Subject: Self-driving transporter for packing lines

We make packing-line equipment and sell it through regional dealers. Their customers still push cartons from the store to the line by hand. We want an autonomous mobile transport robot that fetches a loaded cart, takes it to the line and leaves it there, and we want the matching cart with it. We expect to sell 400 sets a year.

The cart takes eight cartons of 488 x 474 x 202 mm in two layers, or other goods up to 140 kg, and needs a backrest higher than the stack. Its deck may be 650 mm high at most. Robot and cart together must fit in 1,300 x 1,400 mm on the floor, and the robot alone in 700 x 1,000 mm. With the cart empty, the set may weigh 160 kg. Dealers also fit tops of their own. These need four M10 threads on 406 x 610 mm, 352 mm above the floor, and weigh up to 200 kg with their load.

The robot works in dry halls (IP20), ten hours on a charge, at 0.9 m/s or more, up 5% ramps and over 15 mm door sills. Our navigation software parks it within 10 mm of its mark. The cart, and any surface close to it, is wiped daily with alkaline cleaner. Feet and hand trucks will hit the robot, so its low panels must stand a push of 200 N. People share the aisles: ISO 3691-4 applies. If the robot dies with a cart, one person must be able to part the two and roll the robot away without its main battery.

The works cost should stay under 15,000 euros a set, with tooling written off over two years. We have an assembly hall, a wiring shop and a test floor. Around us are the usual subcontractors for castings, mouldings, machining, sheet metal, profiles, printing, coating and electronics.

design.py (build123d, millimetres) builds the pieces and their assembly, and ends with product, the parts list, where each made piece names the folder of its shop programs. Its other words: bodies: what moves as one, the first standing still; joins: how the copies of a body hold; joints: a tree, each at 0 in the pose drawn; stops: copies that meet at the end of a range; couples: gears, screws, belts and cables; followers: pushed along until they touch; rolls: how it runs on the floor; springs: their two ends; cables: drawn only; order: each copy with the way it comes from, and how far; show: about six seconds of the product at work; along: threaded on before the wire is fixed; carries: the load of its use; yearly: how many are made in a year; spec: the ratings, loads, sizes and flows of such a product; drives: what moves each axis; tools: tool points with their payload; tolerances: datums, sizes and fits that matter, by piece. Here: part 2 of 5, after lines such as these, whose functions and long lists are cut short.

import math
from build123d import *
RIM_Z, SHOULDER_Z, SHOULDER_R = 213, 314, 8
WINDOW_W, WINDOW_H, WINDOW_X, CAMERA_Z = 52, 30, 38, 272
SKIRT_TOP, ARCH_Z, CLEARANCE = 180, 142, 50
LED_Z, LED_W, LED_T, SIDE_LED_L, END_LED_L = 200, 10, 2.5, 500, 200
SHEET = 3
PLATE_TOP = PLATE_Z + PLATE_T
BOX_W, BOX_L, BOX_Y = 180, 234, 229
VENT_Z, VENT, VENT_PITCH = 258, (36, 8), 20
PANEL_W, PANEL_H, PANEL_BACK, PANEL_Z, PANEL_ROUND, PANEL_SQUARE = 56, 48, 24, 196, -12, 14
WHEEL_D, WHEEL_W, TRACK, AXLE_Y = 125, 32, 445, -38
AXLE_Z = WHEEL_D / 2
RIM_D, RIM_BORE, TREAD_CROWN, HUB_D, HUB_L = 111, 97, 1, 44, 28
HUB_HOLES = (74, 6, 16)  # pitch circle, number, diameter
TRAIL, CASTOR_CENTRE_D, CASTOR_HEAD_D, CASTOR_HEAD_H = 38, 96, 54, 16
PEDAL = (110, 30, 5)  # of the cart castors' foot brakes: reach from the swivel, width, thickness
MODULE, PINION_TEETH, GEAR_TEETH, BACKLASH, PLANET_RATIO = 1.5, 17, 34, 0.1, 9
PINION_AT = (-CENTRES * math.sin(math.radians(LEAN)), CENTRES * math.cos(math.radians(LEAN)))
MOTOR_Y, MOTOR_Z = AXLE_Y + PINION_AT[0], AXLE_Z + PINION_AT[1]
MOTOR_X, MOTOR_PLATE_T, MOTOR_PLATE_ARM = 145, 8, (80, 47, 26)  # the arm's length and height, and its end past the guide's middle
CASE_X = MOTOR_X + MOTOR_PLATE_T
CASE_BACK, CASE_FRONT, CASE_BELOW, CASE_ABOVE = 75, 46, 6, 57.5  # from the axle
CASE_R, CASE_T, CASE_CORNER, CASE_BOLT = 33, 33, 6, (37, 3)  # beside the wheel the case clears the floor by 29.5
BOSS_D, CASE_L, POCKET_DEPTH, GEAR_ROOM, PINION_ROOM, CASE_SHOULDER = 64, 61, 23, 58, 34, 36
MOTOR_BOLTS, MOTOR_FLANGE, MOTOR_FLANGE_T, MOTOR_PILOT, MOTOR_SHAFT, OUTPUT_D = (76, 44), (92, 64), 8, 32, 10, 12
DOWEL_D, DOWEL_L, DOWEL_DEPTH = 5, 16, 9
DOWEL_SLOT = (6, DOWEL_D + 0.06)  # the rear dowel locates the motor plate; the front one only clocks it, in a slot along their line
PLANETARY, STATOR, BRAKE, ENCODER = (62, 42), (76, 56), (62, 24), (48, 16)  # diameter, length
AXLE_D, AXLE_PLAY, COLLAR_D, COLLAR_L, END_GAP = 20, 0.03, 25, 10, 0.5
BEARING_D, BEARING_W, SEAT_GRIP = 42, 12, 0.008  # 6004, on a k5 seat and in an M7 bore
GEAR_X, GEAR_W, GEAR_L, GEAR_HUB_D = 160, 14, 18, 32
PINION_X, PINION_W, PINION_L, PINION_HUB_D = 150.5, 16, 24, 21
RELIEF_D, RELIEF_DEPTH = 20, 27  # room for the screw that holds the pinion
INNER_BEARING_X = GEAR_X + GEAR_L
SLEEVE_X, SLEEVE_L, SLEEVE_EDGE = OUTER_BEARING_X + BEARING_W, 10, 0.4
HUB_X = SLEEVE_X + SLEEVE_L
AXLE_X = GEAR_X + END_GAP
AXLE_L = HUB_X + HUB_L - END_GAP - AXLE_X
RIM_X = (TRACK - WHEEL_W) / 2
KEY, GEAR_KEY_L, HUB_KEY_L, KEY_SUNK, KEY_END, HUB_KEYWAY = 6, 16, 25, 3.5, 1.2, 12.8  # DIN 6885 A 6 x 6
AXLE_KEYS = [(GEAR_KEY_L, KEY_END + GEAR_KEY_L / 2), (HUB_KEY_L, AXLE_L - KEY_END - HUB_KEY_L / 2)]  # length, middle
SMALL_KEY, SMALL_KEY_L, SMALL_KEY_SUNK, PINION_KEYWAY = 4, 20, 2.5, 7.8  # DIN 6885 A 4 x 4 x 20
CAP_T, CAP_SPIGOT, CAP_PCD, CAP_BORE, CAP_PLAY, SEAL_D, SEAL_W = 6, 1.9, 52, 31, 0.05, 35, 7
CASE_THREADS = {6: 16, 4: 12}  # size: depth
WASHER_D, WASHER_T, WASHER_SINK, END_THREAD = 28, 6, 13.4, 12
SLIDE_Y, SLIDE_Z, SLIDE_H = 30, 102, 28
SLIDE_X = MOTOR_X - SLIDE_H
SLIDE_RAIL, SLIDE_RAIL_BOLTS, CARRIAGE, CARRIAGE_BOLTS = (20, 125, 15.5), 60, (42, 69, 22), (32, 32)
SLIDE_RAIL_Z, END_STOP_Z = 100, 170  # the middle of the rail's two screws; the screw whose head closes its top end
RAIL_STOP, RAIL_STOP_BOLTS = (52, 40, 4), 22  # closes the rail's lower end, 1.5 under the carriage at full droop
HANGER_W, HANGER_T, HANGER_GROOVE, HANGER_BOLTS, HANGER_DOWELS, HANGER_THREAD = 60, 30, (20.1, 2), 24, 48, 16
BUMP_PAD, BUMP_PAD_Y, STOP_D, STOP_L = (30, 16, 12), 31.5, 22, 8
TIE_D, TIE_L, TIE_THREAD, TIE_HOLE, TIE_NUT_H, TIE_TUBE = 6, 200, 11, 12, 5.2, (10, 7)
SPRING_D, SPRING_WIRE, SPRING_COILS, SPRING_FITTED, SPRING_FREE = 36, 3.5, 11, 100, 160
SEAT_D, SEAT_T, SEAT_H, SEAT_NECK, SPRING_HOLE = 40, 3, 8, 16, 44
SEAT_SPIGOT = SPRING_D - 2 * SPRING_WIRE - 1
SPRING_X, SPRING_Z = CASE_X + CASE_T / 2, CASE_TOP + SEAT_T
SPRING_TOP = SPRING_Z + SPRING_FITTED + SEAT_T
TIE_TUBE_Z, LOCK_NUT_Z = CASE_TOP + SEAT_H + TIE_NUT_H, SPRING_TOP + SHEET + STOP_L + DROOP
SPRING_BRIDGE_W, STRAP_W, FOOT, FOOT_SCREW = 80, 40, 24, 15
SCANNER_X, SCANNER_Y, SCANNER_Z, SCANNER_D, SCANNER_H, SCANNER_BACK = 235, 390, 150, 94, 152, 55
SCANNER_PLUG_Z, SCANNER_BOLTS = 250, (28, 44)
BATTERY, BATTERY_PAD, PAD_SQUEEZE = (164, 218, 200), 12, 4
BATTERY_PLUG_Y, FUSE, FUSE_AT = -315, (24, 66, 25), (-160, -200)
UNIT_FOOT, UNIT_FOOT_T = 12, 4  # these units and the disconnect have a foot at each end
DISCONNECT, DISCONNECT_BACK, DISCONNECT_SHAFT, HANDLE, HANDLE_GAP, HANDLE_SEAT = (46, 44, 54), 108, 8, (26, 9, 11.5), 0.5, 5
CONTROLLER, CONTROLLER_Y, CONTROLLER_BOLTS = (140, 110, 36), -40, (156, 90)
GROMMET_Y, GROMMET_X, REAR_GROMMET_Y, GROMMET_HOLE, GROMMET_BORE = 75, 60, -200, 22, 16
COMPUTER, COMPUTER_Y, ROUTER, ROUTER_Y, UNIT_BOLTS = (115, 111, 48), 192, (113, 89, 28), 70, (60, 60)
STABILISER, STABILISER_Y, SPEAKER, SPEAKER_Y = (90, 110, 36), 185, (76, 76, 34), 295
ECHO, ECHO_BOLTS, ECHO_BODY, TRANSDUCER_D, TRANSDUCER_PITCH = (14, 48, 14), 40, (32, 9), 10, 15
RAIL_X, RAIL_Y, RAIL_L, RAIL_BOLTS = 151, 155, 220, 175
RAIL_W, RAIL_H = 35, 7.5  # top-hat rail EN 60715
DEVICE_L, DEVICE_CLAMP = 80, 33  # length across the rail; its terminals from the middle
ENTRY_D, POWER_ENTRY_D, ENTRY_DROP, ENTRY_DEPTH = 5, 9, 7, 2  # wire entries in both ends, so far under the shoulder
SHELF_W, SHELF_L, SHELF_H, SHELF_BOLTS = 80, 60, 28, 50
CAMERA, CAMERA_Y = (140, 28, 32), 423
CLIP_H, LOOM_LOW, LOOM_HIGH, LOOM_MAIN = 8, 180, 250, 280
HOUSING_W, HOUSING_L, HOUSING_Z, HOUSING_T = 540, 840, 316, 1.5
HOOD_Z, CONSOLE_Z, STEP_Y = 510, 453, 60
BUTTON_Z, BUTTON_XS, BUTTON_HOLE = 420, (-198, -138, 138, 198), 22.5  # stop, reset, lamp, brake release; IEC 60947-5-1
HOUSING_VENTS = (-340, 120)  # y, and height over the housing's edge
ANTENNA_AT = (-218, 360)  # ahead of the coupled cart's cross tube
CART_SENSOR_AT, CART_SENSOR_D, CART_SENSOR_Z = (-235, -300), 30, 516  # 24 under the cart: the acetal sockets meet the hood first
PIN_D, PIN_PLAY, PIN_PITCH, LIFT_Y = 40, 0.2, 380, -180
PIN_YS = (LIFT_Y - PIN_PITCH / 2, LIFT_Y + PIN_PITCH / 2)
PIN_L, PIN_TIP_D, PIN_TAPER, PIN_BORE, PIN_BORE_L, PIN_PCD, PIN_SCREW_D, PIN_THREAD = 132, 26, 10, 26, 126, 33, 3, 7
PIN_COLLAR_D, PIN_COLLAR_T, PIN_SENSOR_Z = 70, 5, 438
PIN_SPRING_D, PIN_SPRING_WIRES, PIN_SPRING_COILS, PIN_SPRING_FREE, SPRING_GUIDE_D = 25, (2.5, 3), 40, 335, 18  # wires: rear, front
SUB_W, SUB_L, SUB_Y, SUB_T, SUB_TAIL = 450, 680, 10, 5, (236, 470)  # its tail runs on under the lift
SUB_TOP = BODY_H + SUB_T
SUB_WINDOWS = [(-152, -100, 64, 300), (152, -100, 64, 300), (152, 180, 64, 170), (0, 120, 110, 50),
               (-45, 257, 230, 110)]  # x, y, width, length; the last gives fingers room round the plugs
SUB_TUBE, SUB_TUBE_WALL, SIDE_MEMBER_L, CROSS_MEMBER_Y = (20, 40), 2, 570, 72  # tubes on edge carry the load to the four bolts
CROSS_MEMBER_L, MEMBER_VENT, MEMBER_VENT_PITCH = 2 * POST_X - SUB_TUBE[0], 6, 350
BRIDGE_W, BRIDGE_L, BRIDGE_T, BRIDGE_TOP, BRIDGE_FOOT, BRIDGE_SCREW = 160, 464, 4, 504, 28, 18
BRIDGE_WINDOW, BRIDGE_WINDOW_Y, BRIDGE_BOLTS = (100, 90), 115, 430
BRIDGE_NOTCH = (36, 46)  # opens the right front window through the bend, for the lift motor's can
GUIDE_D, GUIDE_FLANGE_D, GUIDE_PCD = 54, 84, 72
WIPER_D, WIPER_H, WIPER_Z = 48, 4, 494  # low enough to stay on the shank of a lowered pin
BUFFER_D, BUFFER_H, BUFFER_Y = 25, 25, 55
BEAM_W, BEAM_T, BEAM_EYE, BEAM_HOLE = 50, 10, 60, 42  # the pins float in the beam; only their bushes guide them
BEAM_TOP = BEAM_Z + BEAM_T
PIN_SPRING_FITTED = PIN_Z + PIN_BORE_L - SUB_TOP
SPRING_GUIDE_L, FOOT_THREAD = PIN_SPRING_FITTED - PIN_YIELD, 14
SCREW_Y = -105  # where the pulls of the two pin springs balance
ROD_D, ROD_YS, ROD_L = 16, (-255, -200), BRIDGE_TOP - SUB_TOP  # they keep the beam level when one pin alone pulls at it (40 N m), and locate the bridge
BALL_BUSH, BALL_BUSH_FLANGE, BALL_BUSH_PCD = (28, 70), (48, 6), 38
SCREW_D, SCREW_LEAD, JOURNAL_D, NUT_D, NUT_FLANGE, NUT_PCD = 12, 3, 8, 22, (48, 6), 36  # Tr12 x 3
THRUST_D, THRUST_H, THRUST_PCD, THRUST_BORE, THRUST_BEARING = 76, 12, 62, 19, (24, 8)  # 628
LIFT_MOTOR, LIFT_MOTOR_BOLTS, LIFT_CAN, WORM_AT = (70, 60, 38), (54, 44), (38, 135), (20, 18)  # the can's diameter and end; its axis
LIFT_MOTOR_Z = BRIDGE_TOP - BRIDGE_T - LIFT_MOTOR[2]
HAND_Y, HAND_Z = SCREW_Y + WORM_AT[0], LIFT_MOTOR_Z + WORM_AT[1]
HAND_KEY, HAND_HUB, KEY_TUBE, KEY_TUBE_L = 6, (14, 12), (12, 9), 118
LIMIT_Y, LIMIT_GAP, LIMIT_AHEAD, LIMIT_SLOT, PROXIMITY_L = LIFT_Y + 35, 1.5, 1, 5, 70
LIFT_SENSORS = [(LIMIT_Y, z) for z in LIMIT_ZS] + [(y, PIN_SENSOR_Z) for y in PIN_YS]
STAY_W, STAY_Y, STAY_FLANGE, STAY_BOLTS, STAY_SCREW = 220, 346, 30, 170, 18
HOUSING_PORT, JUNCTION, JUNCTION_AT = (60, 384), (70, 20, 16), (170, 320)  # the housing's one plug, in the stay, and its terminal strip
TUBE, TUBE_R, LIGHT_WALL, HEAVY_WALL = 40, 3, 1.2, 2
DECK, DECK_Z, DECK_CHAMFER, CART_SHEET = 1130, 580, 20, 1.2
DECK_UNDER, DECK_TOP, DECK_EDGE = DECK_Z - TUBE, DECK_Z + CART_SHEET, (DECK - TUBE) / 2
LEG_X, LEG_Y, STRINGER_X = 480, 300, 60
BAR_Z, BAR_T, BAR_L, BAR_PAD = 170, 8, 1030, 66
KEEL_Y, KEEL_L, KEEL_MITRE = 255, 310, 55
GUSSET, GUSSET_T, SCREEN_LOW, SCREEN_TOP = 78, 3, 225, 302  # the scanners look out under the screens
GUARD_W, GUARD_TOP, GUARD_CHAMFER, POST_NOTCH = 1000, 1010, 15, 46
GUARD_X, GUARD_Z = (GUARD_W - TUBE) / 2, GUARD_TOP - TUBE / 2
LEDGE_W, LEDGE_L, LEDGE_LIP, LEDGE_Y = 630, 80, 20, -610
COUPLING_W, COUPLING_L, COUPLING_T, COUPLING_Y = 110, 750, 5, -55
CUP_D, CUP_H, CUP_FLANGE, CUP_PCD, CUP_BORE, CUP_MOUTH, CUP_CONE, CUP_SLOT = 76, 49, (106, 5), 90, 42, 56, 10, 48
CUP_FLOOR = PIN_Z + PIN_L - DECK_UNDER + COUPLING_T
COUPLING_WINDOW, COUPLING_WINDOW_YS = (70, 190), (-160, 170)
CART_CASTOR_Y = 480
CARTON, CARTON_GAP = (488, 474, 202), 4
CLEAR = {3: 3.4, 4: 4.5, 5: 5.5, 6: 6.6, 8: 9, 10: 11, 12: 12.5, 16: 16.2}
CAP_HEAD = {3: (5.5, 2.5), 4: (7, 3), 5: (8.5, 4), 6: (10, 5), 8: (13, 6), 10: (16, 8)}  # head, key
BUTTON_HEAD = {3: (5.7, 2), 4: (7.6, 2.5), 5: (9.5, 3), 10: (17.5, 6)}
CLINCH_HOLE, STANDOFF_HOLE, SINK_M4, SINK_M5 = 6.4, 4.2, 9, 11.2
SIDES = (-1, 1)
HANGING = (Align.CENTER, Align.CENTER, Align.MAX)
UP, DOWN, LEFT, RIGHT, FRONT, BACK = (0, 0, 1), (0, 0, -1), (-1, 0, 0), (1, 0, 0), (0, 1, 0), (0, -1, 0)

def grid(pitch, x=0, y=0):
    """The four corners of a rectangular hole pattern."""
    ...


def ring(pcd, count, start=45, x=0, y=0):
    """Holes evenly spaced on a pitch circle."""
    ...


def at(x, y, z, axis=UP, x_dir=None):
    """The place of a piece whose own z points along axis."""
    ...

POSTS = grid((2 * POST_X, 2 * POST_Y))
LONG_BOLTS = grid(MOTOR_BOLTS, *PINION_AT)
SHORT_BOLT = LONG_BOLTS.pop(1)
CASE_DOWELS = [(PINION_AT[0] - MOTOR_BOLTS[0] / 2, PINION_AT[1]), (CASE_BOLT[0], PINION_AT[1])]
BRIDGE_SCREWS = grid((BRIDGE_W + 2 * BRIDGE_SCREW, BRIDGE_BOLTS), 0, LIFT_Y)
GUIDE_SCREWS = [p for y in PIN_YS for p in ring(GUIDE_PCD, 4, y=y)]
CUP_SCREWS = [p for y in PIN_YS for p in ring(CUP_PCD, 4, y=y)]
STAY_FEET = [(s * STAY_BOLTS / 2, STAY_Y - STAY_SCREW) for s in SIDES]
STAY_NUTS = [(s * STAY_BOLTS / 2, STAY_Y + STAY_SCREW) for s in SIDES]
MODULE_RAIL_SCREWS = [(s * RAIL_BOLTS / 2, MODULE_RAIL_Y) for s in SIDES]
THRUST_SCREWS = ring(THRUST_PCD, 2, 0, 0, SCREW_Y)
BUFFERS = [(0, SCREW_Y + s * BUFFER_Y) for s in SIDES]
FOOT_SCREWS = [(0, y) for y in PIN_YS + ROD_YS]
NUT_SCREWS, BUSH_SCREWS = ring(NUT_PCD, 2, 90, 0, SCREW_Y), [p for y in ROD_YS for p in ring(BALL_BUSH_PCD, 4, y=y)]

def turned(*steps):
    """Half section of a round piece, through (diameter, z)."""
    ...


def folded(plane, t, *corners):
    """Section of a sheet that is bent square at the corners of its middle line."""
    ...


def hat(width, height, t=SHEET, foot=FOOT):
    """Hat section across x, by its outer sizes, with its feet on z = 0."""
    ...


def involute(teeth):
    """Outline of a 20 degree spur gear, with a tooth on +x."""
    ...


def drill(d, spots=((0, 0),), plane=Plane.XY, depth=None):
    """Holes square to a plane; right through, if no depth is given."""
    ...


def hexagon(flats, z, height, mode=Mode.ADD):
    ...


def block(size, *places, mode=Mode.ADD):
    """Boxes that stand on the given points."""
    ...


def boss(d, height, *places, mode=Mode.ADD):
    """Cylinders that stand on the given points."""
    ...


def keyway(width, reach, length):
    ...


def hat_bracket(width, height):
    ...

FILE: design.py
def make_rail_stop():
    """Lies under the hanger and reaches out under the carriage, which so can't leave its rail, with the spring on or off."""
    with BuildPart() as stop:
        with BuildSketch(), Locations((-HANGER_T / 2, 0)):
            RectangleRounded(*RAIL_STOP[:2], 4, align=(Align.MIN, Align.CENTER))
        extrude(amount=RAIL_STOP[2])
        with Locations(Plane.XY.offset(RAIL_STOP[2])), Locations(*ring(RAIL_STOP_BOLTS, 2, 90)):
            CounterSinkHole(CLEAR[4] / 2, SINK_M4 / 2, counter_sink_angle=90)
    return stop.part


def case_outline():
    """Of the right gear case and its lid, about the axle: a box over pinion and pads, and flanks that run onto the gear's round."""
    corners = [Vector(-CASE_BACK, -CASE_BELOW), Vector(CASE_FRONT, -CASE_BELOW)]
    touch = [(c.normalized() * CASE_R).rotate(Axis.Z, -s * math.degrees(math.acos(CASE_R / c.length))) for s, c in zip(SIDES, corners)]
    with BuildSketch() as outline:
        with BuildLine():
            FilletPolyline(touch[1], corners[1], (CASE_FRONT, CASE_ABOVE), (-CASE_BACK, CASE_ABOVE), corners[0], touch[0], radius=CASE_CORNER)
            ThreePointArc(touch[0], (0, -CASE_R), touch[1])
        make_face()
    return outline.sketch


def make_motor_plate():
    """The gear case's lid, with the motor's seat in it and an arm forward to the guide's carriage."""
    lid, (length, height, end), slide = case_outline(), MOTOR_PLATE_ARM, (SLIDE_Y - AXLE_Y, SLIDE_Z - AXLE_Z)
    with BuildPart() as plate:
        with BuildSketch():
            add(lid)
            with Locations((slide[0] + end, slide[1])):
                RectangleRounded(length, height, 4, align=(Align.MAX, Align.CENTER))
        extrude(amount=MOTOR_PLATE_T)
        drill(MOTOR_PILOT, [PINION_AT])
        drill(CLEAR[6], [*LONG_BOLTS, CASE_BOLT])
        drill(6, [SHORT_BOLT])
        drill(DOWEL_D, CASE_DOWELS[:1])
        with BuildSketch(), Locations(CASE_DOWELS[1]):
            SlotOverall(*DOWEL_SLOT)
        extrude(amount=MOTOR_PLATE_T, mode=Mode.SUBTRACT)
        drill(CLEAR[5], grid(CARRIAGE_BOLTS, *slide))
    return plate.part


def sleeve(d, bore, length, edge=0.5):
    with BuildPart() as tube:
        revolve(turned((bore + 2 * edge, 0), (d - 2 * edge, 0), (d, edge), (d, length - edge), (d - 2 * edge, length),
                       (bore + 2 * edge, length), (bore, length - edge), (bore, edge)), Axis.Z)
    return tube.part


def make_seal_sleeve():
    return sleeve(COLLAR_D, AXLE_D, SLEEVE_L, SLEEVE_EDGE)


def make_bearing_spacer():
    """Lies between the outer rings, so that no fitting force goes through the balls."""
    return sleeve(BEARING_D - 2 * CAP_PLAY, CASE_SHOULDER, COLLAR_L, SLEEVE_EDGE)


def plain_tube(d, bore, length):
    with BuildPart() as tube:
        boss(d, length)
        drill(bore)
    return tube.part


def make_stop_sleeve():
    return plain_tube(STOP_D, TIE_HOLE, STOP_L)


def make_tie_tube():
    """The shoulder that the tie rod's lock nut is drawn up on; its length sets the droop."""
    return plain_tube(*TIE_TUBE, LOCK_NUT_Z - TIE_TUBE_Z)


def make_gear_case():
    outline = case_outline()
    with BuildPart() as case:
        extrude(outline, CASE_T, dir=UP)
        boss(BOSS_D, CASE_L)
        drill(GEAR_ROOM, depth=POCKET_DEPTH)
        drill(PINION_ROOM, [PINION_AT], depth=POCKET_DEPTH)
        drill(RELIEF_D, [PINION_AT], depth=RELIEF_DEPTH)
        seat, bore = INNER_BEARING_X - CASE_X, BEARING_D - SEAT_GRIP
        revolve(turned((0, 0), (CASE_SHOULDER, 0), (CASE_SHOULDER, seat), (bore, seat), (bore, CASE_L - 0.5),
                       (BEARING_D + 1, CASE_L), (0, CASE_L)), Axis.Z, mode=Mode.SUBTRACT)  # for two 6004
        drill(6, [*LONG_BOLTS, CASE_BOLT], depth=CASE_THREADS[6])
        drill(DOWEL_D, CASE_DOWELS, depth=DOWEL_DEPTH)
        drill(4, ring(CAP_PCD, 4), Plane.XY.offset(CASE_L), CASE_THREADS[4])
        drill(TIE_D, [(0, CASE_T / 2)], Plane.XZ.offset(-CASE_ABOVE), TIE_THREAD + 1)
    return case.part


def make_left_gear_case():
    right = make_gear_case()
    with BuildPart() as case:
        mirror(right, Plane.YZ)
    return case.part


def make_bearing_cap():
    spigot, seat = BEARING_D - CAP_PLAY, CAP_T - SEAL_W
    with BuildPart() as cap:
        revolve(turned((CAP_BORE, -CAP_SPIGOT), (spigot - 1, -CAP_SPIGOT), (spigot, 0.5 - CAP_SPIGOT), (spigot, 0), (BOSS_D, 0), (BOSS_D, CAP_T - 0.5),
                       (BOSS_D - 1, CAP_T), (SEAL_D + 1, CAP_T), (SEAL_D, CAP_T - 0.5), (SEAL_D, seat), (CAP_BORE, seat)), Axis.Z)
        with Locations(Plane.XY.offset(CAP_T)), Locations(*ring(CAP_PCD, 4)):
            CounterSinkHole(CLEAR[4] / 2, SINK_M4 / 2, counter_sink_angle=90)
    return cap.part


def make_axle():
    slip, seat, first = AXLE_D - AXLE_PLAY, AXLE_D + SEAT_GRIP, INNER_BEARING_X - AXLE_X
    collar, last = first + BEARING_W, SLEEVE_X - AXLE_X
    with BuildPart() as axle:
        revolve(turned((0, 0), (slip - 1, 0), (slip, 0.5), (slip, first - 1), (seat, first), (seat, collar), (COLLAR_D, collar),
                       (COLLAR_D, collar + COLLAR_L), (seat, collar + COLLAR_L), (seat, last - 1), (slip, last), (slip, AXLE_L - 0.5),
                       (slip - 1, AXLE_L), (0, AXLE_L)), Axis.Z)
        for z in (0, AXLE_L):
            drill(6, plane=Plane.XY.offset(z), depth=END_THREAD)
        with BuildSketch(Plane.YZ.offset(AXLE_D / 2 - KEY_SUNK)):
            for length, middle in AXLE_KEYS:
                with Locations((0, middle)):
                    SlotOverall(length, KEY, rotation=90)
        extrude(amount=KEY, mode=Mode.SUBTRACT)
    return axle.part


def make_wheel_gear():
    with BuildPart() as gear:
        extrude(involute(GEAR_TEETH), GEAR_W, dir=UP)
        boss(COLLAR_D, GEAR_L)
        boss(GEAR_HUB_D, GEAR_L - 1)
        revolve(turned((0, 0), (AXLE_D + 1, 0), (AXLE_D, 0.5), (AXLE_D, GEAR_L - 0.5), (AXLE_D + 1, GEAR_L), (0, GEAR_L)), Axis.Z, mode=Mode.SUBTRACT)
        keyway(KEY, HUB_KEYWAY, GEAR_L)
    return gear.part


def make_pinion():
    d = OUTPUT_D
    with BuildPart() as pinion:
        extrude(Pos(0, 0, PINION_L) * involute(PINION_TEETH), PINION_W, dir=DOWN)
        boss(PINION_HUB_D, PINION_L)
        revolve(turned((0, 0), (d + 1, 0), (d, 0.5), (d, PINION_L - 0.5), (d + 1, PINION_L), (0, PINION_L)), Axis.Z, mode=Mode.SUBTRACT)
        keyway(SMALL_KEY, PINION_KEYWAY, PINION_L)
    return pinion.part


def make_end_washer():
    d, t = WASHER_D, WASHER_T
    with BuildPart() as washer:
        revolve(turned((CLEAR[6], 0), (d - 1, 0), (d, 0.5), (d, t - 1), (d - 2, t), (WASHER_SINK, t), (CLEAR[6], t - (WASHER_SINK - CLEAR[6]) / 2)), Axis.Z)
    return washer.part


def make_wheel_hub():
    """Dished, so that the tread lies close to the outer bearing."""
    web, end = HUB_X - RIM_X, HUB_X + HUB_L - RIM_X
    pcd, count, d = HUB_HOLES
    with BuildPart() as hub:
        revolve(turned((RIM_BORE + 2, 0), (RIM_D, 0), (RIM_D, WHEEL_W), (HUB_D + 7, WHEEL_W), (HUB_D, end), (AXLE_D + 1, end), (AXLE_D, end - 0.5),
                       (AXLE_D, web + 0.5), (AXLE_D + 1, web), (RIM_BORE, web), (RIM_BORE, 1)), Axis.Z)
        drill(d, ring(pcd, count, 0))
        keyway(KEY, HUB_KEYWAY, end)
    return hub.part


def tyre(bore, edge):
    with BuildPart() as tread:
        Cylinder(WHEEL_D / 2, WHEEL_W)
        fillet(tread.edges().filter_by(GeomType.CIRCLE), edge)
        drill(bore)
    return tread.part


def make_tread():
    """Crowned a little, which also draws it from the mould."""
    half, shoulder = WHEEL_W / 2, WHEEL_D / 2 - TREAD_CROWN
    with BuildPart() as tread:
        with BuildSketch(Plane.XZ) as section:
            with BuildLine():
                Polyline((shoulder, -half), (RIM_D / 2, -half), (RIM_D / 2, half), (shoulder, half))
                ThreePointArc((shoulder, half), (WHEEL_D / 2, 0), (shoulder, -half))
            make_face()
            fillet(section.vertices().group_by(Axis.X)[-1], 2)
        revolve(axis=Axis.Z)
    return tread.part


def make_spring():
    return plain_tube(SPRING_D, SPRING_D - 2 * SPRING_WIRE, SPRING_FITTED)


def make_spring_seat():
    spigot = SEAT_SPIGOT
    with BuildPart() as seat:
        revolve(turned((CLEAR[6], 0), (SEAT_D, 0), (SEAT_D, SEAT_T), (spigot, SEAT_T), (spigot, SEAT_H - 2), (spigot - 2, SEAT_H), (CLEAR[6], SEAT_H)), Axis.Z)
    return seat.part


def make_spring_cap():
    """The upper seat; its neck stands in the bridge, and the tie rod runs through it."""
    seat = make_spring_seat()
    with BuildPart() as cap:
        add(seat)
        revolve(turned((0, -SHEET), (SEAT_NECK - 1, -SHEET), (SEAT_NECK, 0.5 - SHEET), (SEAT_NECK, 0), (0, 0)), Axis.Z)
        drill(TIE_HOLE)
    return cap.part


def make_spring_bridge():
    """The tie rod reaches past the free spring: its nut draws the bridge down for the screws, seats on the tie tube and is then the droop stop."""
    blank = hat_bracket(SPRING_BRIDGE_W, SPRING_TOP + SHEET - PLATE_TOP)
    with BuildPart() as bridge:
        add(blank)
        drill(SEAT_NECK + 0.2)
    return bridge.part


# ---- Pin module
def make_subframe():
    with BuildPart() as plate:
        with BuildSketch():
            with Locations((0, SUB_Y)):
                RectangleRounded(SUB_W, SUB_L, 20)
            with Locations((0, LIFT_Y)):
                RectangleRounded(*SUB_TAIL, 10)
            for x, y, width, length in SUB_WINDOWS:
                with Locations((x, y)):
                    RectangleRounded(width, length, 15, mode=Mode.SUBTRACT)
        extrude(amount=SUB_T)
        drill(CLEAR[10], POSTS)
        drill(5, [*BRIDGE_SCREWS, *STAY_FEET, *MODULE_RAIL_SCREWS, *THRUST_SCREWS])
        drill(6, BUFFERS)
        drill(THRUST_BORE, [(0, SCREW_Y)])
        with Locations(*[at(x, y, 0, DOWN) for x, y in FOOT_SCREWS]):
            CounterSinkHole(CLEAR[5] / 2, SINK_M5 / 2, counter_sink_angle=90)
    return plate.part


def frame_tube(length):
    with BuildPart() as tube:
        with BuildSketch(Plane.YZ):
            RectangleRounded(*SUB_TUBE, TUBE_R)
            RectangleRounded(*(size - 2 * SUB_TUBE_WALL for size in SUB_TUBE), TUBE_R - SUB_TUBE_WALL, mode=Mode.SUBTRACT)
        extrude(amount=length / 2, both=True)
    return tube.part


def make_side_member():
    return frame_tube(SIDE_MEMBER_L)


def make_cross_member():
    blank = frame_tube(CROSS_MEMBER_L)
    with BuildPart() as tube:
        add(blank)
        drill(MEMBER_VENT, ring(MEMBER_VENT_PITCH, 2, 0), Plane.XZ)  # vents for welding and plating
    return tube.part


def make_lift_bridge():
    height = BRIDGE_TOP - SUB_TOP
    with BuildPart() as bridge:
        extrude(hat(BRIDGE_W, height, BRIDGE_T, BRIDGE_FOOT), BRIDGE_L / 2, both=True)
        with BuildSketch(Plane.YZ), Locations(*[(s * BRIDGE_WINDOW_Y, height / 2) for s in SIDES]):
            RectangleRounded(*BRIDGE_WINDOW, 15)
        extrude(amount=BRIDGE_W, both=True, mode=Mode.SUBTRACT)
        with BuildSketch(Plane.XY.offset(height)), Locations((BRIDGE_W / 2, HAND_Y - LIFT_Y)):
            RectangleRounded(*BRIDGE_NOTCH, 5)
        extrude(amount=-height / 2, mode=Mode.SUBTRACT)
        drill(GUIDE_D + 0.2, [(0, y - LIFT_Y) for y in PIN_YS])
        drill(CLINCH_HOLE, [(x, y - LIFT_Y) for x, y in GUIDE_SCREWS])
        drill(CLEAR[5], [(x, y - LIFT_Y) for x, y in BRIDGE_SCREWS + grid(LIFT_MOTOR_BOLTS, 0, SCREW_Y)])
        drill(CLEAR[ROD_D], [(0, y - LIFT_Y) for y in ROD_YS])
        with BuildSketch(Plane.YZ), Locations(*[(y - LIFT_Y, z - SUB_TOP) for y, z in LIFT_SENSORS]):  # the sensors are set in these
            SlotCenterToCenter(LIMIT_SLOT, CLEAR[12], rotation=90)
        extrude(amount=-BRIDGE_W, mode=Mode.SUBTRACT)
    return bridge.part


def make_lift_beam():
    with BuildPart() as beam:
        with BuildSketch(), Locations((0, LIFT_Y)):
            Rectangle(BEAM_W, PIN_PITCH)
            with GridLocations(0, PIN_PITCH, 1, 2):
                Circle(BEAM_EYE / 2)
        extrude(amount=BEAM_T)
        drill(NUT_D + 0.6, [(0, SCREW_Y)])
        drill(BEAM_HOLE, [(0, y) for y in PIN_YS])
        drill(BALL_BUSH[0] + 0.6, [(0, y) for y in ROD_YS])
        drill(5, NUT_SCREWS)
        drill(4, BUSH_SCREWS)
    return beam.part


def make_coupling_pin():
    d = PIN_D - PIN_PLAY
    with BuildPart() as pin:
        revolve(turned((PIN_BORE + 2, 0), (d - 1, 0), (d, 0.5), (d, PIN_L - PIN_TAPER), (PIN_TIP_D, PIN_L), (0, PIN_L),
                       (0, PIN_BORE_L), (PIN_BORE, PIN_BORE_L), (PIN_BORE, 1)), Axis.Z)
        drill(PIN_SCREW_D, ring(PIN_PCD, 3, 0), depth=PIN_THREAD)
    return pin.part


def make_pin_collar():
    """The beam draws the pin down by it, and the pin's sensor sees it only when the pin is seated in a socket."""
    with BuildPart() as collar:
        boss(PIN_COLLAR_D, PIN_COLLAR_T)
        drill(PIN_BORE + 1)
        drill(CLEAR[PIN_SCREW_D], ring(PIN_PCD, 3, 0))
    return collar.part

def make_pin_spring():
    return plain_tube(PIN_SPRING_D, PIN_SPRING_D - 2 * PIN_SPRING_WIRES[0], PIN_SPRING_FITTED)


def make_front_pin_spring():
    """The stronger of the two: its pin stands near the drive axle and under the cart's middle."""
    return plain_tube(PIN_SPRING_D, PIN_SPRING_D - 2 * PIN_SPRING_WIRES[1], PIN_SPRING_FITTED)


def make_spring_guide():
    d, length = SPRING_GUIDE_D, SPRING_GUIDE_L
    with BuildPart() as guide:
        revolve(turned((0, 0), (d - 1, 0), (d, 0.5), (d, length - 2), (d - 4, length), (0, length)), Axis.Z)
        drill(5, depth=FOOT_THREAD)
    return guide.part


def make_guide_bush():
    """Its lower end is the lift's upper stop; the wiper is folded into its groove."""
    low, top = BEAM_TOP - BRIDGE_TOP, HOOD_Z - HOUSING_T - BRIDGE_TOP
    with BuildPart() as bush:
        revolve(turned((PIN_D + 2, low), (GUIDE_D - 2, low), (GUIDE_D, low + 1), (GUIDE_D, 0), (GUIDE_FLANGE_D, 0), (GUIDE_FLANGE_D, top),
                       (PIN_D + 2, top), (PIN_D, top - 1), (PIN_D, low + 1)), Axis.Z)
        boss(WIPER_D, WIPER_H, (0, 0, WIPER_Z - BRIDGE_TOP), mode=Mode.SUBTRACT)
        drill(CLEAR[5], ring(GUIDE_PCD, 4))
    return bush.part


def make_thrust_housing():
    """Holds the screw's bearing down on the subframe, so that it takes thrust both ways."""
    d, h = THRUST_D, THRUST_H
    seat, width = THRUST_BEARING
    with BuildPart() as housing:
        revolve(turned((seat + 1, 0), (d - 1, 0), (d, 0.5), (d, h - 0.5), (d - 1, h), (THRUST_BORE, h), (THRUST_BORE, width), (seat, width), (seat, 0.5)), Axis.Z)
        drill(CLEAR[5], ring(THRUST_PCD, 2, 0))
    return housing.part


def make_hood_stay():
    mid, top = SHEET / 2, CONSOLE_Z - HOUSING_T - SUB_TOP
    with BuildPart() as stay:
        extrude(folded(Plane.YZ, SHEET, (-STAY_FLANGE, mid), (0, mid), (0, top - mid), (STAY_FLANGE, top - mid)), STAY_W / 2, both=True)
        drill(CLEAR[5], [(x, y - STAY_Y) for x, y in STAY_FEET])
        drill(CLINCH_HOLE, [(x, y - STAY_Y) for x, y in STAY_NUTS])
        drill(CLEAR[16], [(HOUSING_PORT[0], HOUSING_PORT[1] - SUB_TOP)], Plane.XZ)
    return stay.part


def make_hood():
    mid = HOUSING_T / 2
    rear, top, step = mid - HOUSING_L / 2, HOOD_Z - HOUSING_Z - mid, STEP_Y - mid
    with BuildPart() as hood:
        extrude(folded(Plane.YZ, HOUSING_T, (rear, 0), (rear, top), (step, top), (step, CONSOLE_Z - HOUSING_Z)), HOUSING_W / 2 - HOUSING_T, both=True)
        drill(PIN_D + 3, [(0, y) for y in PIN_YS])
        drill(CLEAR[5], GUIDE_SCREWS)
        drill(CART_SENSOR_D + 0.5, [CART_SENSOR_AT])
    return hood.part


def make_console():
    mid = HOUSING_T / 2
    front, top = HOUSING_L / 2 - mid, CONSOLE_Z - HOUSING_Z - mid
    with BuildPart() as console:
        extrude(folded(Plane.YZ, HOUSING_T, (STEP_Y - HOUSING_T, top), (front, top), (front, 0)), HOUSING_W / 2 - HOUSING_T, both=True)
        drill(BUTTON_HOLE, [(x, BUTTON_Z - HOUSING_Z) for x in BUTTON_XS], Plane.XZ)
        drill(CLEAR[5], STAY_NUTS)
        drill(CLEAR[12], [ANTENNA_AT])
    return console.part


def make_left_side():
    end, high, low = HOUSING_L / 2, HOOD_Z - HOUSING_Z, CONSOLE_Z - HOUSING_Z
    with BuildPart() as side:
        with BuildSketch() as outline:
            Polygon((-end, 0), (end, 0), (end, low), (STEP_Y, low), (STEP_Y, high), (-end, high), align=None)
            fillet([v for v in outline.vertices() if v.Y > low + 1 or v.Y > 1 and v.X > STEP_Y + 1], 2 * HOUSING_T)
        extrude(amount=HOUSING_T)
    return side.part


def make_right_side():
    plain = make_left_side()
    with BuildPart() as side:
        add(plain)
        with BuildSketch(), Locations(HOUSING_VENTS), GridLocations(50, VENT_PITCH, 2, 5):
            SlotOverall(*VENT)
        extrude(amount=HOUSING_T, mode=Mode.SUBTRACT)
        drill(KEY_TUBE[1], [(HAND_Y, HAND_Z - HOUSING_Z)])
    return side.part


def make_key_tube():
    return plain_tube(*KEY_TUBE, KEY_TUBE_L)


# ---- Cart
CART_TUBES = {  # length on the middle line, wall, mitre at the start and at the end; a mitre shortens the +y side
    "deck_tube": (2 * (DECK_EDGE - DECK_CHAMFER), LIGHT_WALL, 22.5, 22.5),
    "deck_corner": (DECK_CHAMFER * math.sqrt(2), LIGHT_WALL, 22.5, 22.5),
    "cross_tube": (DECK - 2 * TUBE, LIGHT_WALL, 0, 0),
    "stringer": (2 * LEG_Y - TUBE, LIGHT_WALL, 0, 0),
    "leg": (DECK_UNDER - BAR_Z - BAR_T, HEAVY_WALL, 0, 0),
    "keel": (KEEL_L, HEAVY_WALL, KEEL_MITRE, KEEL_MITRE),
    "guard_post": (GUARD_Z - GUARD_CHAMFER - DECK_Z, LIGHT_WALL, 0, 22.5),
    "guard_corner": (GUARD_CHAMFER * math.sqrt(2), LIGHT_WALL, 22.5, 22.5),
    "guard_rail": (2 * (GUARD_X - GUARD_CHAMFER), LIGHT_WALL, 22.5, 22.5),
    "centre_post": (GUARD_TOP - TUBE - DECK_Z, LIGHT_WALL, 0, 0),
}


def square_tube(length, wall, start, end):
    with BuildPart() as tube:
        with BuildSketch(Plane.YZ.offset(-TUBE)):
            RectangleRounded(TUBE, TUBE, TUBE_R)
            RectangleRounded(TUBE - 2 * wall, TUBE - 2 * wall, TUBE_R - wall, mode=Mode.SUBTRACT)
        extrude(amount=length + 2 * TUBE)
        split(bisect_by=Plane((0, 0, 0), z_dir=Vector(RIGHT).rotate(Axis.Z, -start)))
        split(bisect_by=Plane((length, 0, 0), z_dir=Vector(LEFT).rotate(Axis.Z, end)))
    return tube.part


def make_deck_tube():
    return square_tube(*CART_TUBES["deck_tube"])


def make_deck_corner():
    return square_tube(*CART_TUBES["deck_corner"])


def make_cross_tube():
    return square_tube(*CART_TUBES["cross_tube"])


def make_stringer():
    return square_tube(*CART_TUBES["stringer"])


def make_leg():
    return square_tube(*CART_TUBES["leg"])


def make_keel():
    return square_tube(*CART_TUBES["keel"])


def make_guard_post():
    return square_tube(*CART_TUBES["guard_post"])


def make_guard_corner():
    return square_tube(*CART_TUBES["guard_corner"])


def make_guard_rail():
    return square_tube(*CART_TUBES["guard_rail"])


def make_centre_post():
    return square_tube(*CART_TUBES["centre_post"])


def make_deck_sheet():
    with BuildPart() as sheet:
        with BuildSketch() as outline:
            Rectangle(DECK, DECK)
            chamfer(outline.vertices(), DECK_CHAMFER + TUBE / 2 * (1 - math.tan(math.radians(22.5))))
            with Locations((0, -DECK_EDGE)), GridLocations(GUARD_X, 0, 3, 1):  # the guard's posts are welded to the tube through these
                RectangleRounded(POST_NOTCH, POST_NOTCH, 2, mode=Mode.SUBTRACT)
        extrude(amount=CART_SHEET)
    return sheet.part


def make_castor_bar():
    with BuildPart() as bar:
        with BuildSketch():
            Rectangle(TUBE, 2 * CART_CASTOR_Y)
            with GridLocations(0, CART_CASTOR_Y, 1, 3):
                RectangleRounded(BAR_PAD, BAR_L - 2 * CART_CASTOR_Y, 8)
        extrude(amount=BAR_T)
        drill(CLEAR[10], [(0, k * CART_CASTOR_Y) for k in (-1, 0, 1)])
    return bar.part


def make_gusset():
    with BuildPart() as gusset:
        with BuildSketch():
            Polygon((8, 0), (GUSSET, 0), (GUSSET, 3), (3, GUSSET), (0, GUSSET), (0, 8), align=None)
        extrude(amount=GUSSET_T / 2, both=True)
    return gusset.part


def make_side_screen():
    """Stiffens the side between its legs, above the scan plane."""
    with BuildPart() as screen:
        with BuildSketch():
            RectangleRounded(2 * LEG_Y + TUBE - 2 * TUBE_R, SCREEN_TOP - SCREEN_LOW, 2, align=(Align.CENTER, Align.MIN))
        extrude(amount=CART_SHEET)
    return screen.part


def make_ledge():
    mid = CART_SHEET / 2
    with BuildPart() as ledge:
        extrude(folded(Plane.YZ, CART_SHEET, (mid, -LEDGE_LIP), (mid, mid), (LEDGE_L, mid)), LEDGE_W / 2, both=True)
        fillet(ledge.edges().filter_by(Axis.Y).group_by(Axis.Z)[0], LEDGE_LIP / 2)
    return ledge.part


def make_coupling_plate():
    with BuildPart() as plate:
        with BuildSketch(), Locations((0, COUPLING_Y)):
            RectangleRounded(COUPLING_W, COUPLING_L, 10)
        extrude(amount=COUPLING_T)
        with BuildSketch(), Locations(*[(0, y) for y in COUPLING_WINDOW_YS]):
            RectangleRounded(*COUPLING_WINDOW, 15)
        extrude(amount=COUPLING_T, mode=Mode.SUBTRACT)
        drill(CUP_D + 0.4, [(0, y) for y in PIN_YS])
        drill(5, CUP_SCREWS)
    return plate.part


def make_round_socket():
    d, t = CUP_FLANGE
    top = CUP_H - t
    with BuildPart() as cup:
        revolve(turned((CUP_MOUTH, -t), (d - 2, -t), (d, 1 - t), (d, 0), (CUP_D, 0), (CUP_D, top - 1), (CUP_D - 2, top), (0, top),
                       (0, CUP_FLOOR), (CUP_BORE, CUP_FLOOR), (CUP_BORE, CUP_CONE - t)), Axis.Z)
        with Locations(*[at(x, y, -t, DOWN) for x, y in ring(CUP_PCD, 4)]):
            CounterSinkHole(CLEAR[5] / 2, SINK_M5 / 2, counter_sink_angle=90)
    return cup.part


def make_slotted_socket():
    blank = make_round_socket()
    with BuildPart() as cup:
        add(blank)
        with BuildSketch(Plane.XY.offset(CUP_FLOOR)):
            SlotOverall(CUP_SLOT, CUP_BORE, rotation=90)
        extrude(amount=-CUP_H, mode=Mode.SUBTRACT)
    return cup.part


# ---- Standard parts
def cap_screw(d, length):
    head, key = CAP_HEAD[d]
    with BuildPart() as screw:
        revolve(turned((0, -length), (d - 1, -length), (d, 0.5 - length), (d, 0), (head, 0), (head, 0.9 * d), (0.9 * head, d), (0, d)), Axis.Z)
        hexagon(key, 0.45 * d, d, Mode.SUBTRACT)
    return screw.part


def button_screw(d, length):
    head, key = BUTTON_HEAD[d]
    with BuildPart() as screw:
        revolve(turned((0, -length), (d - 1, -length), (d, 0.5 - length), (d, 0), (head, 0), (head, 0.08 * d), (0.9 * head, 0.22 * d),
                       (0.45 * head, 0.55 * d), (0, 0.55 * d)), Axis.Z)
        hexagon(key, 0.15 * d, d, Mode.SUBTRACT)
    return screw.part


def sunk_screw(d, length):
    with BuildPart() as screw:
        revolve(turned((0, -length), (d - 1, -length), (d, 0.5 - length), (d, -0.62 * d), (2.24 * d, 0), (0, 0)), Axis.Z)
        hexagon(0.65 * d, -0.44 * d, d, Mode.SUBTRACT)
    return screw.part


def flange_nut(d, flats, height, flange):
    with BuildPart() as body:
        boss(flange, 1.5)
        hexagon(flats, 0, height)
        drill(d)
    return body.part


def nut(d, flats, height):
    with BuildPart() as body:
        hexagon(flats, 0, height)
        drill(d)
    return body.part


def thin_nut(d, flats, height):
    """Chamfered, so that it bears on an inner ring alone."""
    with BuildPart() as body:
        boss(flats - 0.2, height)
        hexagon(flats, 0.4, height - 0.8)
        drill(d)
    return body.part


def round_part(*steps):
    with BuildPart() as body:
        revolve(turned(*steps), Axis.Z)
    return body.part


def bearing_rings(bore, parting, d, width):
    mid, ball = width / 2, width / 6
    race = lambda dia: [(dia, 0), (dia, mid - ball), (dia - 2 * ball, mid), (dia, mid + ball), (dia, width)]
    return (round_part(*race(parting), (bore, width), (bore, 0)),
            round_part(*race(parting + 0.04), (d - 0.6, width), (d, width - 0.3), (d, 0.3), (d - 0.6, 0)))


def parallel_key(size, length):
    with BuildPart() as key:
        with BuildSketch(Plane.YZ):
            SlotOverall(length, size, rotation=90)
        extrude(amount=size)
    return key.part


def hex_pillar(d, flats, height, stud):
    with BuildPart() as pillar:
        hexagon(flats, 0, height)
        boss(d, stud, (0, 0, -stud))
        drill(d, plane=Plane.XY.offset(height), depth=1.5 * stud)
    return pillar.part


def guide_section(play=0):
    """The rail of the ball guide, with a race in each flank."""
    half, height = SLIDE_RAIL[0] / 2 + play, SLIDE_RAIL[2] + play
    flank = [(half, 0), (half, 7), (half - 2, 9), (half - 2, 11), (half, 13), (half, height)]
    return Face(Wire.make_polygon([(x, 0, z) for x, z in flank] + [(-x, 0, z) for x, z in reversed(flank)]))


def guide_rail():
    with BuildPart() as rail:
        extrude(Pos(0, CLEARANCE - SLIDE_RAIL_Z) * guide_section(), SLIDE_RAIL[1], dir=FRONT)
        drill(4, [(0, END_STOP_Z - SLIDE_RAIL_Z)])
        drill(6, ring(SLIDE_RAIL_BOLTS, 2, 90), depth=10)
    return rail.part


def guide_carriage():
    with BuildPart() as carriage:
        block(CARRIAGE, (0, 0, SLIDE_H - CARRIAGE[2]))
        extrude(guide_section(0.02), CARRIAGE[1], both=True, mode=Mode.SUBTRACT)
        drill(5, grid(CARRIAGE_BOLTS), Plane.XY.offset(SLIDE_H), 7)
    return carriage.part


def ball_bush():
    """Its flange, at half its length, stands on z = 0."""
    with BuildPart() as bush:
        boss(*BALL_BUSH_FLANGE)
        boss(*BALL_BUSH, (0, 0, (BALL_BUSH_FLANGE[1] - BALL_BUSH[1]) / 2))
        drill(ROD_D + 0.04)
        drill(CLEAR[4], ring(BALL_BUSH_PCD, 4))
    return bush.part


def rubber_buffer():
    return round_part((0, -SUB_T), (6, -SUB_T), (6, 0), (BUFFER_D, 0), (BUFFER_D, BUFFER_H), (0, BUFFER_H))


def grommet(bore, hole, t, lip):
    """For a hole in a sheet that lies under z = 0."""
    return round_part((bore, -t - lip), (hole, -t - lip), (hole + lip, -t), (hole, -t), (hole, 0), (hole + 2 * lip, 0), (hole + 2 * lip, lip), (bore, lip))


def o_ring(bore, cord):
    with BuildPart() as seal:
        Torus((bore + cord) / 2, cord / 2)
    return seal.part


def cable_clip():
    with BuildPart() as clip:
        block((16, 16, 3))
        boss(12, 8, at(-4, 0, CLIP_H, RIGHT))
        drill(9, [(0, CLIP_H)], Plane.YZ)
    return clip.part


# ---- Bought castors, standing on the floor with the swivel on z
def castor_head(height, stem):
    low = height - CASTOR_HEAD_H
    with BuildPart() as head:
        revolve(turned((0, low - 8), (20, low - 8), (20, low), (CASTOR_HEAD_D - 6, low), (CASTOR_HEAD_D, low + 5), (CASTOR_HEAD_D, height), (0, height)), Axis.Z)
        if stem:
            boss(12, stem, (0, 0, height))
        else:
            drill(10, plane=Plane.XY.offset(height), depth=18)
    return head.part


def castor_fork(height, pedal=False):
    crown, gap = height - CASTOR_HEAD_H, WHEEL_W + 4
    with BuildPart() as fork:
        with BuildSketch(Plane.YZ):
            Polygon((20, crown), (-26, crown), (-26, WHEEL_D - 8), (-TRAIL - 13, AXLE_Z + 5), (-TRAIL + 10, AXLE_Z - 9), (16, WHEEL_D - 18), align=None)
            with Locations((-TRAIL, AXLE_Z)):
                Circle(14)
        extrude(amount=gap / 2 + 4, both=True)
        revolve(turned((0, WHEEL_D + 2), (52, WHEEL_D + 2), (58, crown - 6), (58, crown), (0, crown)), Axis.Z)
        block((gap, WHEEL_D, WHEEL_D + 5), mode=Mode.SUBTRACT)
        drill(20.1, plane=Plane.XY.offset(crown), depth=8.1)
        boss(10, gap, at(-gap / 2, -TRAIL, AXLE_Z, RIGHT))
        for s in SIDES:  # head and nut of the axle bolt
            with BuildSketch(Plane(at(s * (gap / 2 + 4), -TRAIL, AXLE_Z, (s, 0, 0)))):
                RegularPolygon(7.5, 6)
            extrude(amount=5)
        if pedal:  # of the foot brake, let off; it passes over the tyre and under the cart's keels
            reach, width, t = PEDAL
            with BuildSketch(Plane.YZ):
                Polygon((-20, WHEEL_D + 15 + t), (-reach, WHEEL_D - 15 + t), (-reach, WHEEL_D - 15), (-20, WHEEL_D + 15), align=None)
            extrude(amount=width / 2, both=True)
    return fork.part


def castor_centre():
    rim, hub, web, d = WHEEL_W / 2, WHEEL_W / 2 + 1.8, 9, CASTOR_CENTRE_D
    half = [(10.1, hub), (26, hub), (34, web), (d - 14, web), (d - 8, rim), (d, rim)]
    return round_part(*half, *[(dia, -z) for dia, z in reversed(half)])


# ---- Bought gearmotor; z = 0 is its flange's face
STATOR_Z = -PLANETARY[1] - STATOR[1]
BRAKE_Z = STATOR_Z - BRAKE[1]
ENCODER_Z = BRAKE_Z - ENCODER[1]
PINION_Z = PINION_X - MOTOR_X
GLAND_Z, GLAND_OUT = GROMMET_X - MOTOR_X, STATOR[0] / 2 + 12


def planetary_case():
    d, length = PLANETARY
    with BuildPart() as case:
        with BuildSketch():
            RectangleRounded(*MOTOR_FLANGE, CASE_CORNER)
        extrude(amount=-MOTOR_FLANGE_T)
        boss(d, length, (0, 0, -length))
        boss(MOTOR_PILOT - 0.03, 4)
        boss(d - 12, length - 10, (0, 0, -length), mode=Mode.SUBTRACT)
        drill(15.05)
        drill(CLEAR[6], grid(MOTOR_BOLTS))
    return case.part


def planetary_output():
    end, shaft, sun = PINION_Z + PINION_L - END_GAP, OUTPUT_D - 0.02, MOTOR_SHAFT + 0.2
    with BuildPart() as carrier:
        revolve(turned((0, -19.9), (sun, -19.9), (sun, -32), (48, -32), (48, -10.1), (15, -10.1), (15, 4.1), (18, 4.1), (18, PINION_Z),
                       (shaft, PINION_Z), (shaft, end - 0.5), (shaft - 1, end), (0, end)), Axis.Z)
        drill(4, plane=Plane.XY.offset(end), depth=11)
        with BuildSketch(Plane.YZ.offset(OUTPUT_D / 2 - SMALL_KEY_SUNK)), Locations((0, PINION_Z + PINION_L / 2)):
            SlotOverall(SMALL_KEY_L, SMALL_KEY, rotation=90)
        extrude(amount=SMALL_KEY, mode=Mode.SUBTRACT)
    return carrier.part


def motor_can(size, z, room, wall, gland):
    """One housing of the motor's stack, with the room for what turns in it and a gland toward +x."""
    d, length = size
    with BuildPart() as can:
        boss(d, length, (0, 0, z))
        chamfer(can.edges().filter_by(GeomType.CIRCLE), 1.5)
        boss(gland[0], gland[1], at(0, 0, gland[2], RIGHT))
        boss(room, length - 2 * wall, (0, 0, z + wall), mode=Mode.SUBTRACT)
        drill(MOTOR_SHAFT + 0.05)
    return can.part


def motor_rotor():
    with BuildPart() as rotor:
        boss(MOTOR_SHAFT, -20 - ENCODER_Z, (0, 0, ENCODER_Z))  # its end is the sun wheel
        boss(40, STATOR[1] - 14.2, (0, 0, STATOR_Z + 7.1))  # magnets
        boss(44, 5, (0, 0, BRAKE_Z + 9.5))  # brake disc
        boss(30, 1, (0, 0, ENCODER_Z + 7.5))  # code disc
    return rotor.part


# ---- Bought lift drive
SCREW_Z = SUB_TOP + THRUST_BEARING[1]
WORM_D, WORM_BACK, WORM_RATIO = 7.8, 20, 10


def worm_gearmotor():
    h = LIFT_MOTOR[2]
    with BuildPart() as case:
        with BuildSketch():
            RectangleRounded(*LIFT_MOTOR[:2], 6)
        extrude(amount=h)
        boss(LIFT_CAN[0], LIFT_CAN[1] - 33, at(33, *WORM_AT, RIGHT))
        boss(WORM_D + 0.05, LIFT_CAN[1] + WORM_BACK + 1, at(-WORM_BACK - 0.1, *WORM_AT, RIGHT), mode=Mode.SUBTRACT)
        boss(18.05, h - 2, mode=Mode.SUBTRACT)
        boss(33, 12.2, (0, 0, 11.9), mode=Mode.SUBTRACT)
        drill(5, grid(LIFT_MOTOR_BOLTS), Plane.XY.offset(h), 10)
    return case.part


def worm_shaft():
    """The motor's shaft and its worm; its tail has a socket for the hand key."""
    (d, length), tail = HAND_HUB, LIFT_CAN[1] + 0.1
    with BuildPart() as shaft:
        revolve(turned((0, -WORM_BACK), (WORM_D, -WORM_BACK), (WORM_D, tail), (d, tail), (d, tail + length), (d - 2, tail + length), (0, tail + length / 2)), Axis.Z)
        hexagon(HAND_KEY, tail + 2, length, Mode.SUBTRACT)
    return shaft.part


def worm_wheel():
    with BuildPart() as wheel:
        boss(18, LIFT_MOTOR[2] - 3)
        boss(32, 12, (0, 0, 12))
        with BuildSketch():
            Circle(JOURNAL_D / 2)
            Rectangle(JOURNAL_D - 2, JOURNAL_D, mode=Mode.INTERSECT)
        extrude(amount=LIFT_MOTOR[2], mode=Mode.SUBTRACT)
    return wheel.part


def lead_screw():
    thread, foot = LIFT_MOTOR_Z - SCREW_Z - 1.5, THRUST_BEARING[1] + 4.5  # its flats float in the gearmotor
    with BuildPart() as screw:
        with BuildSketch():
            Circle(JOURNAL_D / 2 - 0.01)
            Rectangle(JOURNAL_D - 2.02, JOURNAL_D, mode=Mode.INTERSECT)
        extrude(amount=thread + 25)
        boss(SCREW_D, thread)
        boss(JOURNAL_D, foot, (0, 0, -foot))
    return screw.part


def lead_nut():
    d, t = NUT_FLANGE
    with BuildPart() as body:
        boss(d, t, (0, 0, -t))
        boss(NUT_D, BEAM_T)
        drill(SCREW_D + 0.1)
        drill(CLEAR[5], ring(NUT_PCD, 2, 90))
    return body.part


# ---- Bought electrics
def laser_scanner():
    """Head down: a cap, the conical window in the scan plane, and the housing under the cover."""
    d, housing = SCANNER_D, RIM_Z - SCANNER_Z
    plug = SCANNER_PLUG_Z - SCANNER_Z
    with BuildPart() as scanner:
        revolve(turned((0, 0), (d - 12, 0), (d, 5), (d, 24), (d - 6, 26), (d - 24, housing - 4), (d, housing), (d, SCANNER_H), (0, SCANNER_H)), Axis.Z)
        block((SCANNER_BACK, d - 2, SCANNER_H - housing), (-SCANNER_BACK / 2, 0, housing))
        block((25, 36, housing), (12.5 - SCANNER_BACK, 0, 18))
        boss(12, 16, at(-SCANNER_BACK, 0, plug, LEFT))
        drill(5, grid(SCANNER_BOLTS, 0, plug), Plane.YZ.offset(-SCANNER_BACK), 12)
    return scanner.part


def battery():
    with BuildPart() as pack:
        block(BATTERY)
        fillet(pack.edges().filter_by(Axis.Z), 8)
        block((48, 36, 26), (-40, BATTERY_PLUG_Y + BOX_Y, BATTERY[2]))  # keyed two-pole plug
        block((90, 14, 26), (0, 60, BATTERY[2]))  # handle
        block((74, 14, 19), (0, 60, BATTERY[2]), mode=Mode.SUBTRACT)
    return pack.part


def footed_unit(size):
    with BuildPart() as unit:
        block(size)
        block((size[0], size[1] + 2 * UNIT_FOOT, UNIT_FOOT_T))
        drill(CLEAR[4], ring(size[1] + UNIT_FOOT, 2, 90))
    return unit.part


def boxed_unit(size, sockets):
    """A cased unit with four M4 holes in its underside; sockets: the middle of each on its sides."""
    with BuildPart() as unit:
        block(size)
        fillet(unit.edges().filter_by(Axis.Z), 8)
        chamfer(unit.edges().group_by(Axis.Z)[-1], 2)
        with Locations(*sockets):
            Box(12, 12, 10)
        drill(4, grid(UNIT_BOLTS), depth=8)
    return unit.part


def loudspeaker():
    with BuildPart() as unit:
        block((*SPEAKER[:2], 9))
        revolve(turned((0, 9), (66, 9), (40, 22), (40, SPEAKER[2]), (0, SPEAKER[2])), Axis.Z)
        revolve(turned((0, 0), (62, 0), (20, 14), (0, 14)), Axis.Z, mode=Mode.SUBTRACT)
        drill(4, grid(UNIT_BOLTS), depth=8)
    return unit.part


def motor_controller():
    w, length, h = CONTROLLER
    with BuildPart() as unit:
        block((CONTROLLER_BOLTS[0] + 12, length, 4))
        block((w, length, h - 6))
        block((3, length, h), *[(12 * k, 0, 0) for k in range(-5, 6)])
        drill(CLEAR[4], grid(CONTROLLER_BOLTS))
    return unit.part


def top_hat_rail():
    with BuildPart() as rail:
        block((27, RAIL_L, RAIL_H))
        block((RAIL_W, RAIL_L, 1), (0, 0, RAIL_H - 1))
        block((25, RAIL_L, RAIL_H), (0, 0, 1), mode=Mode.SUBTRACT)
        drill(CLEAR[5], ring(RAIL_BOLTS, 2, 90))
    return rail.part


def entries(size, poles):
    """The wire entries in one end of a rail device, as (along the rail, height)."""
    return [((k - (poles - 1) / 2) * size[0] / poles, size[1] - ENTRY_DROP) for k in range(poles)]


def rail_device(size, poles, bore=ENTRY_D):
    """Clips under the rail's two lips; its screw terminals are in the shoulders."""
    width, shoulder, height = size
    lip = RAIL_W / 2
    with BuildPart() as device:
        block((DEVICE_L, width, shoulder))
        block((45, width, height - 4))
        block((14, width - 8, height))
        for s in SIDES:
            with BuildSketch(Plane.XZ):
                Polygon((s * lip, 0), (s * lip, -1), (s * (lip - 0.5), -1), (s * lip, -4), (s * (lip + 1.5), -4), (s * (lip + 1.5), 0), align=None)
            extrude(amount=width / 2, both=True)
        block((2, width, 14), *[(x, 0, 0) for x in (lip - 1, lip + 2.5, 1 - lip, -2.5 - lip)], mode=Mode.SUBTRACT)
        for s in SIDES:
            drill(bore, entries(size, poles), Plane.YZ.offset(s * DEVICE_L / 2), ENTRY_DEPTH)
    return device.part


def depth_camera():
    with BuildPart() as camera:
        block(CAMERA)
        fillet(camera.edges().filter_by(Axis.Y), 6)
        drill(12, [(x, CAMERA[2] / 2) for x in (-WINDOW_X, WINDOW_X - 10, WINDOW_X + 10)], Plane.XZ.offset(-CAMERA[1] / 2), 2)
        drill(4, ring(SHELF_BOLTS, 2, 0), depth=8)
    return camera.part


def ultrasonic_sensor():
    with BuildPart() as sensor:
        for length, height in ((ECHO[1], 3), ECHO_BODY):
            with BuildSketch():
                SlotOverall(length, ECHO[0], rotation=90)
            extrude(amount=height)
        boss(TRANSDUCER_D, ECHO[2], *ring(TRANSDUCER_PITCH, 2, 90))
        drill(CLEAR[3], ring(ECHO_BOLTS, 2, 90))
    return sensor.part


def led_strip(length):
    with BuildPart() as strip:
        block((length, LED_W, 1))
        block((5, 5, LED_T), *[(x, 0, 0) for x in range(10 - length // 2, length // 2, 30)])
    return strip.part


def panel_switch(rocker):
    """Snaps into a 19.2 x 13 cut-out: a rocker switch, or a service socket in the same frame."""
    with BuildPart() as switch:
        block((15, 21, 2))
        block((12.7, 19, 11), (0, 0, -11))
        block((4.8, 7.8, 6), (0, 0, -17))
        with BuildSketch(Plane.YZ):
            Polygon((-10, -SHEET), (-9.5, -8), (9.5, -8), (10, -SHEET), align=None)
            if rocker:
                Polygon((-8, 2), (8, 2), (8, 5), (-8, 3), align=None)
        extrude(amount=5, both=True)
        if not rocker:
            block((6, 13, 9), (0, 0, -7), mode=Mode.SUBTRACT)
    return switch.part


def panel_socket(coding=()):
    """M16 x 1 barrel, with an M12 x 1 mouth for its plug."""
    with BuildPart() as socket:
        revolve(turned((0, -18), (16, -18), (16, 0), (20, 0), (20, 3), (12, 3), (12, -7), (0, -7)), Axis.Z)
        for x, y, width, length in coding:
            block((width, length, 6), (x, y, -7))
    return socket.part


def cable_plug(coding=()):
    with BuildPart() as plug:
        revolve(turned((0, -9), (12, -9), (12, 0), (17, 0), (17, 12), (14, 14), (14, 30), (9, 36), (0, 36)), Axis.Z)
        for x, y, width, length in coding:
            block((width + 0.2, length + 0.2, 6), (x, y, -9), mode=Mode.SUBTRACT)
    return plug.part


def operator(*head, wing=None):
    """A 22 mm panel operator: its barrel screws into the contact block."""
    with BuildPart() as button:
        revolve(turned((0, -14), (22, -14), (22, 0), (30, 0), (30, 6), *head), Axis.Z)
        if wing:
            block(wing)
    return button.part


def contact_block(size):
    with BuildPart() as body:
        Box(*size, align=HANGING)
        fillet(body.edges().filter_by(Axis.Z), 3)
        drill(22, depth=15)
    return body.part


def terminal_strip():
    with BuildPart() as strip:
        block(JUNCTION)
        drill(3, [(5.5 * (k - 5.5), 0) for k in range(12)], Plane.XY.offset(JUNCTION[2]), 3)
    return strip.part


def disconnect_switch():
    """Stands on the plate; its extension shaft runs along x through the corner panel, and ends in a hexagon for the handle."""
    body, length = footed_unit(DISCONNECT), DISCONNECT_BACK - PANEL_BACK + HANDLE_GAP
    axis = at(0, 0, PANEL_Z - PLATE_TOP, RIGHT)
    with BuildPart() as shaft:
        boss(DISCONNECT_SHAFT, length)
        hexagon(5.9, length, HANDLE_SEAT)
        drill(3, plane=Plane.XY.offset(length + HANDLE_SEAT), depth=6)
    with BuildPart() as switch:
        add([body, axis * shaft.part])
    return switch.part


def disconnect_knob():
    with BuildPart() as knob:
        boss(20, 3)
        block(HANDLE)
        hexagon(6, 0, HANDLE_SEAT, Mode.SUBTRACT)
        boss(6.5, HANDLE[2], (0, 0, HANDLE_SEAT + 2), mode=Mode.SUBTRACT)
        drill(CLEAR[3])
    return knob.part


def proximity_switch(d):
    """Its face is at z = 0."""
    return round_part((0, -PROXIMITY_L), (8, -PROXIMITY_L), (8, 6 - PROXIMITY_L), (d, 6 - PROXIMITY_L), (d, -1), (d - 2, 0), (0, 0))


def carton():
    with BuildPart() as box:
        block(CARTON)
        chamfer(box.edges(), 3)
        block((3, CARTON[1], 3), (0, 0, CARTON[2] - 3), mode=Mode.SUBTRACT)  # seam between the flaps
    return box.part


# ---- Places
def on_axle(s, x, outward=1):
    """On the axle of side s, x from the middle; the piece's y points up."""
    return at(s * x, AXLE_Y, AXLE_Z, (s * outward, 0, 0), (0, s * outward, 0))


def on_motor(s, z=0, x_dir=FRONT):
    return at(s * (MOTOR_X + z), MOTOR_Y, MOTOR_Z, (s, 0, 0), x_dir)


def on_lid(s, x, point, outward=1):
    """At a point of the motor plate of side s, x from the middle."""
    return at(s * x, AXLE_Y + point[0], AXLE_Z + point[1], (s * outward, 0, 0))


def on_slide(s, z, out=0):
    """On the guide of side s, at height z and so far out from the rail's foot; the piece's y points up."""
    return at(s * (SLIDE_X + out), SLIDE_Y, z, (s, 0, 0), (0, s, 0))


def on_spring(s, z, axis=UP):
    return at(s * SPRING_X, AXLE_Y, z, axis)


def level(spots, z, axis=UP):
    return [at(x, y, z, axis) for x, y in spots]


def on_panel(corner, across, z=0):
    return corner * at(z - PANEL_BACK, across, PANEL_Z, RIGHT)


FLIP = Rot(180, 0, 0)
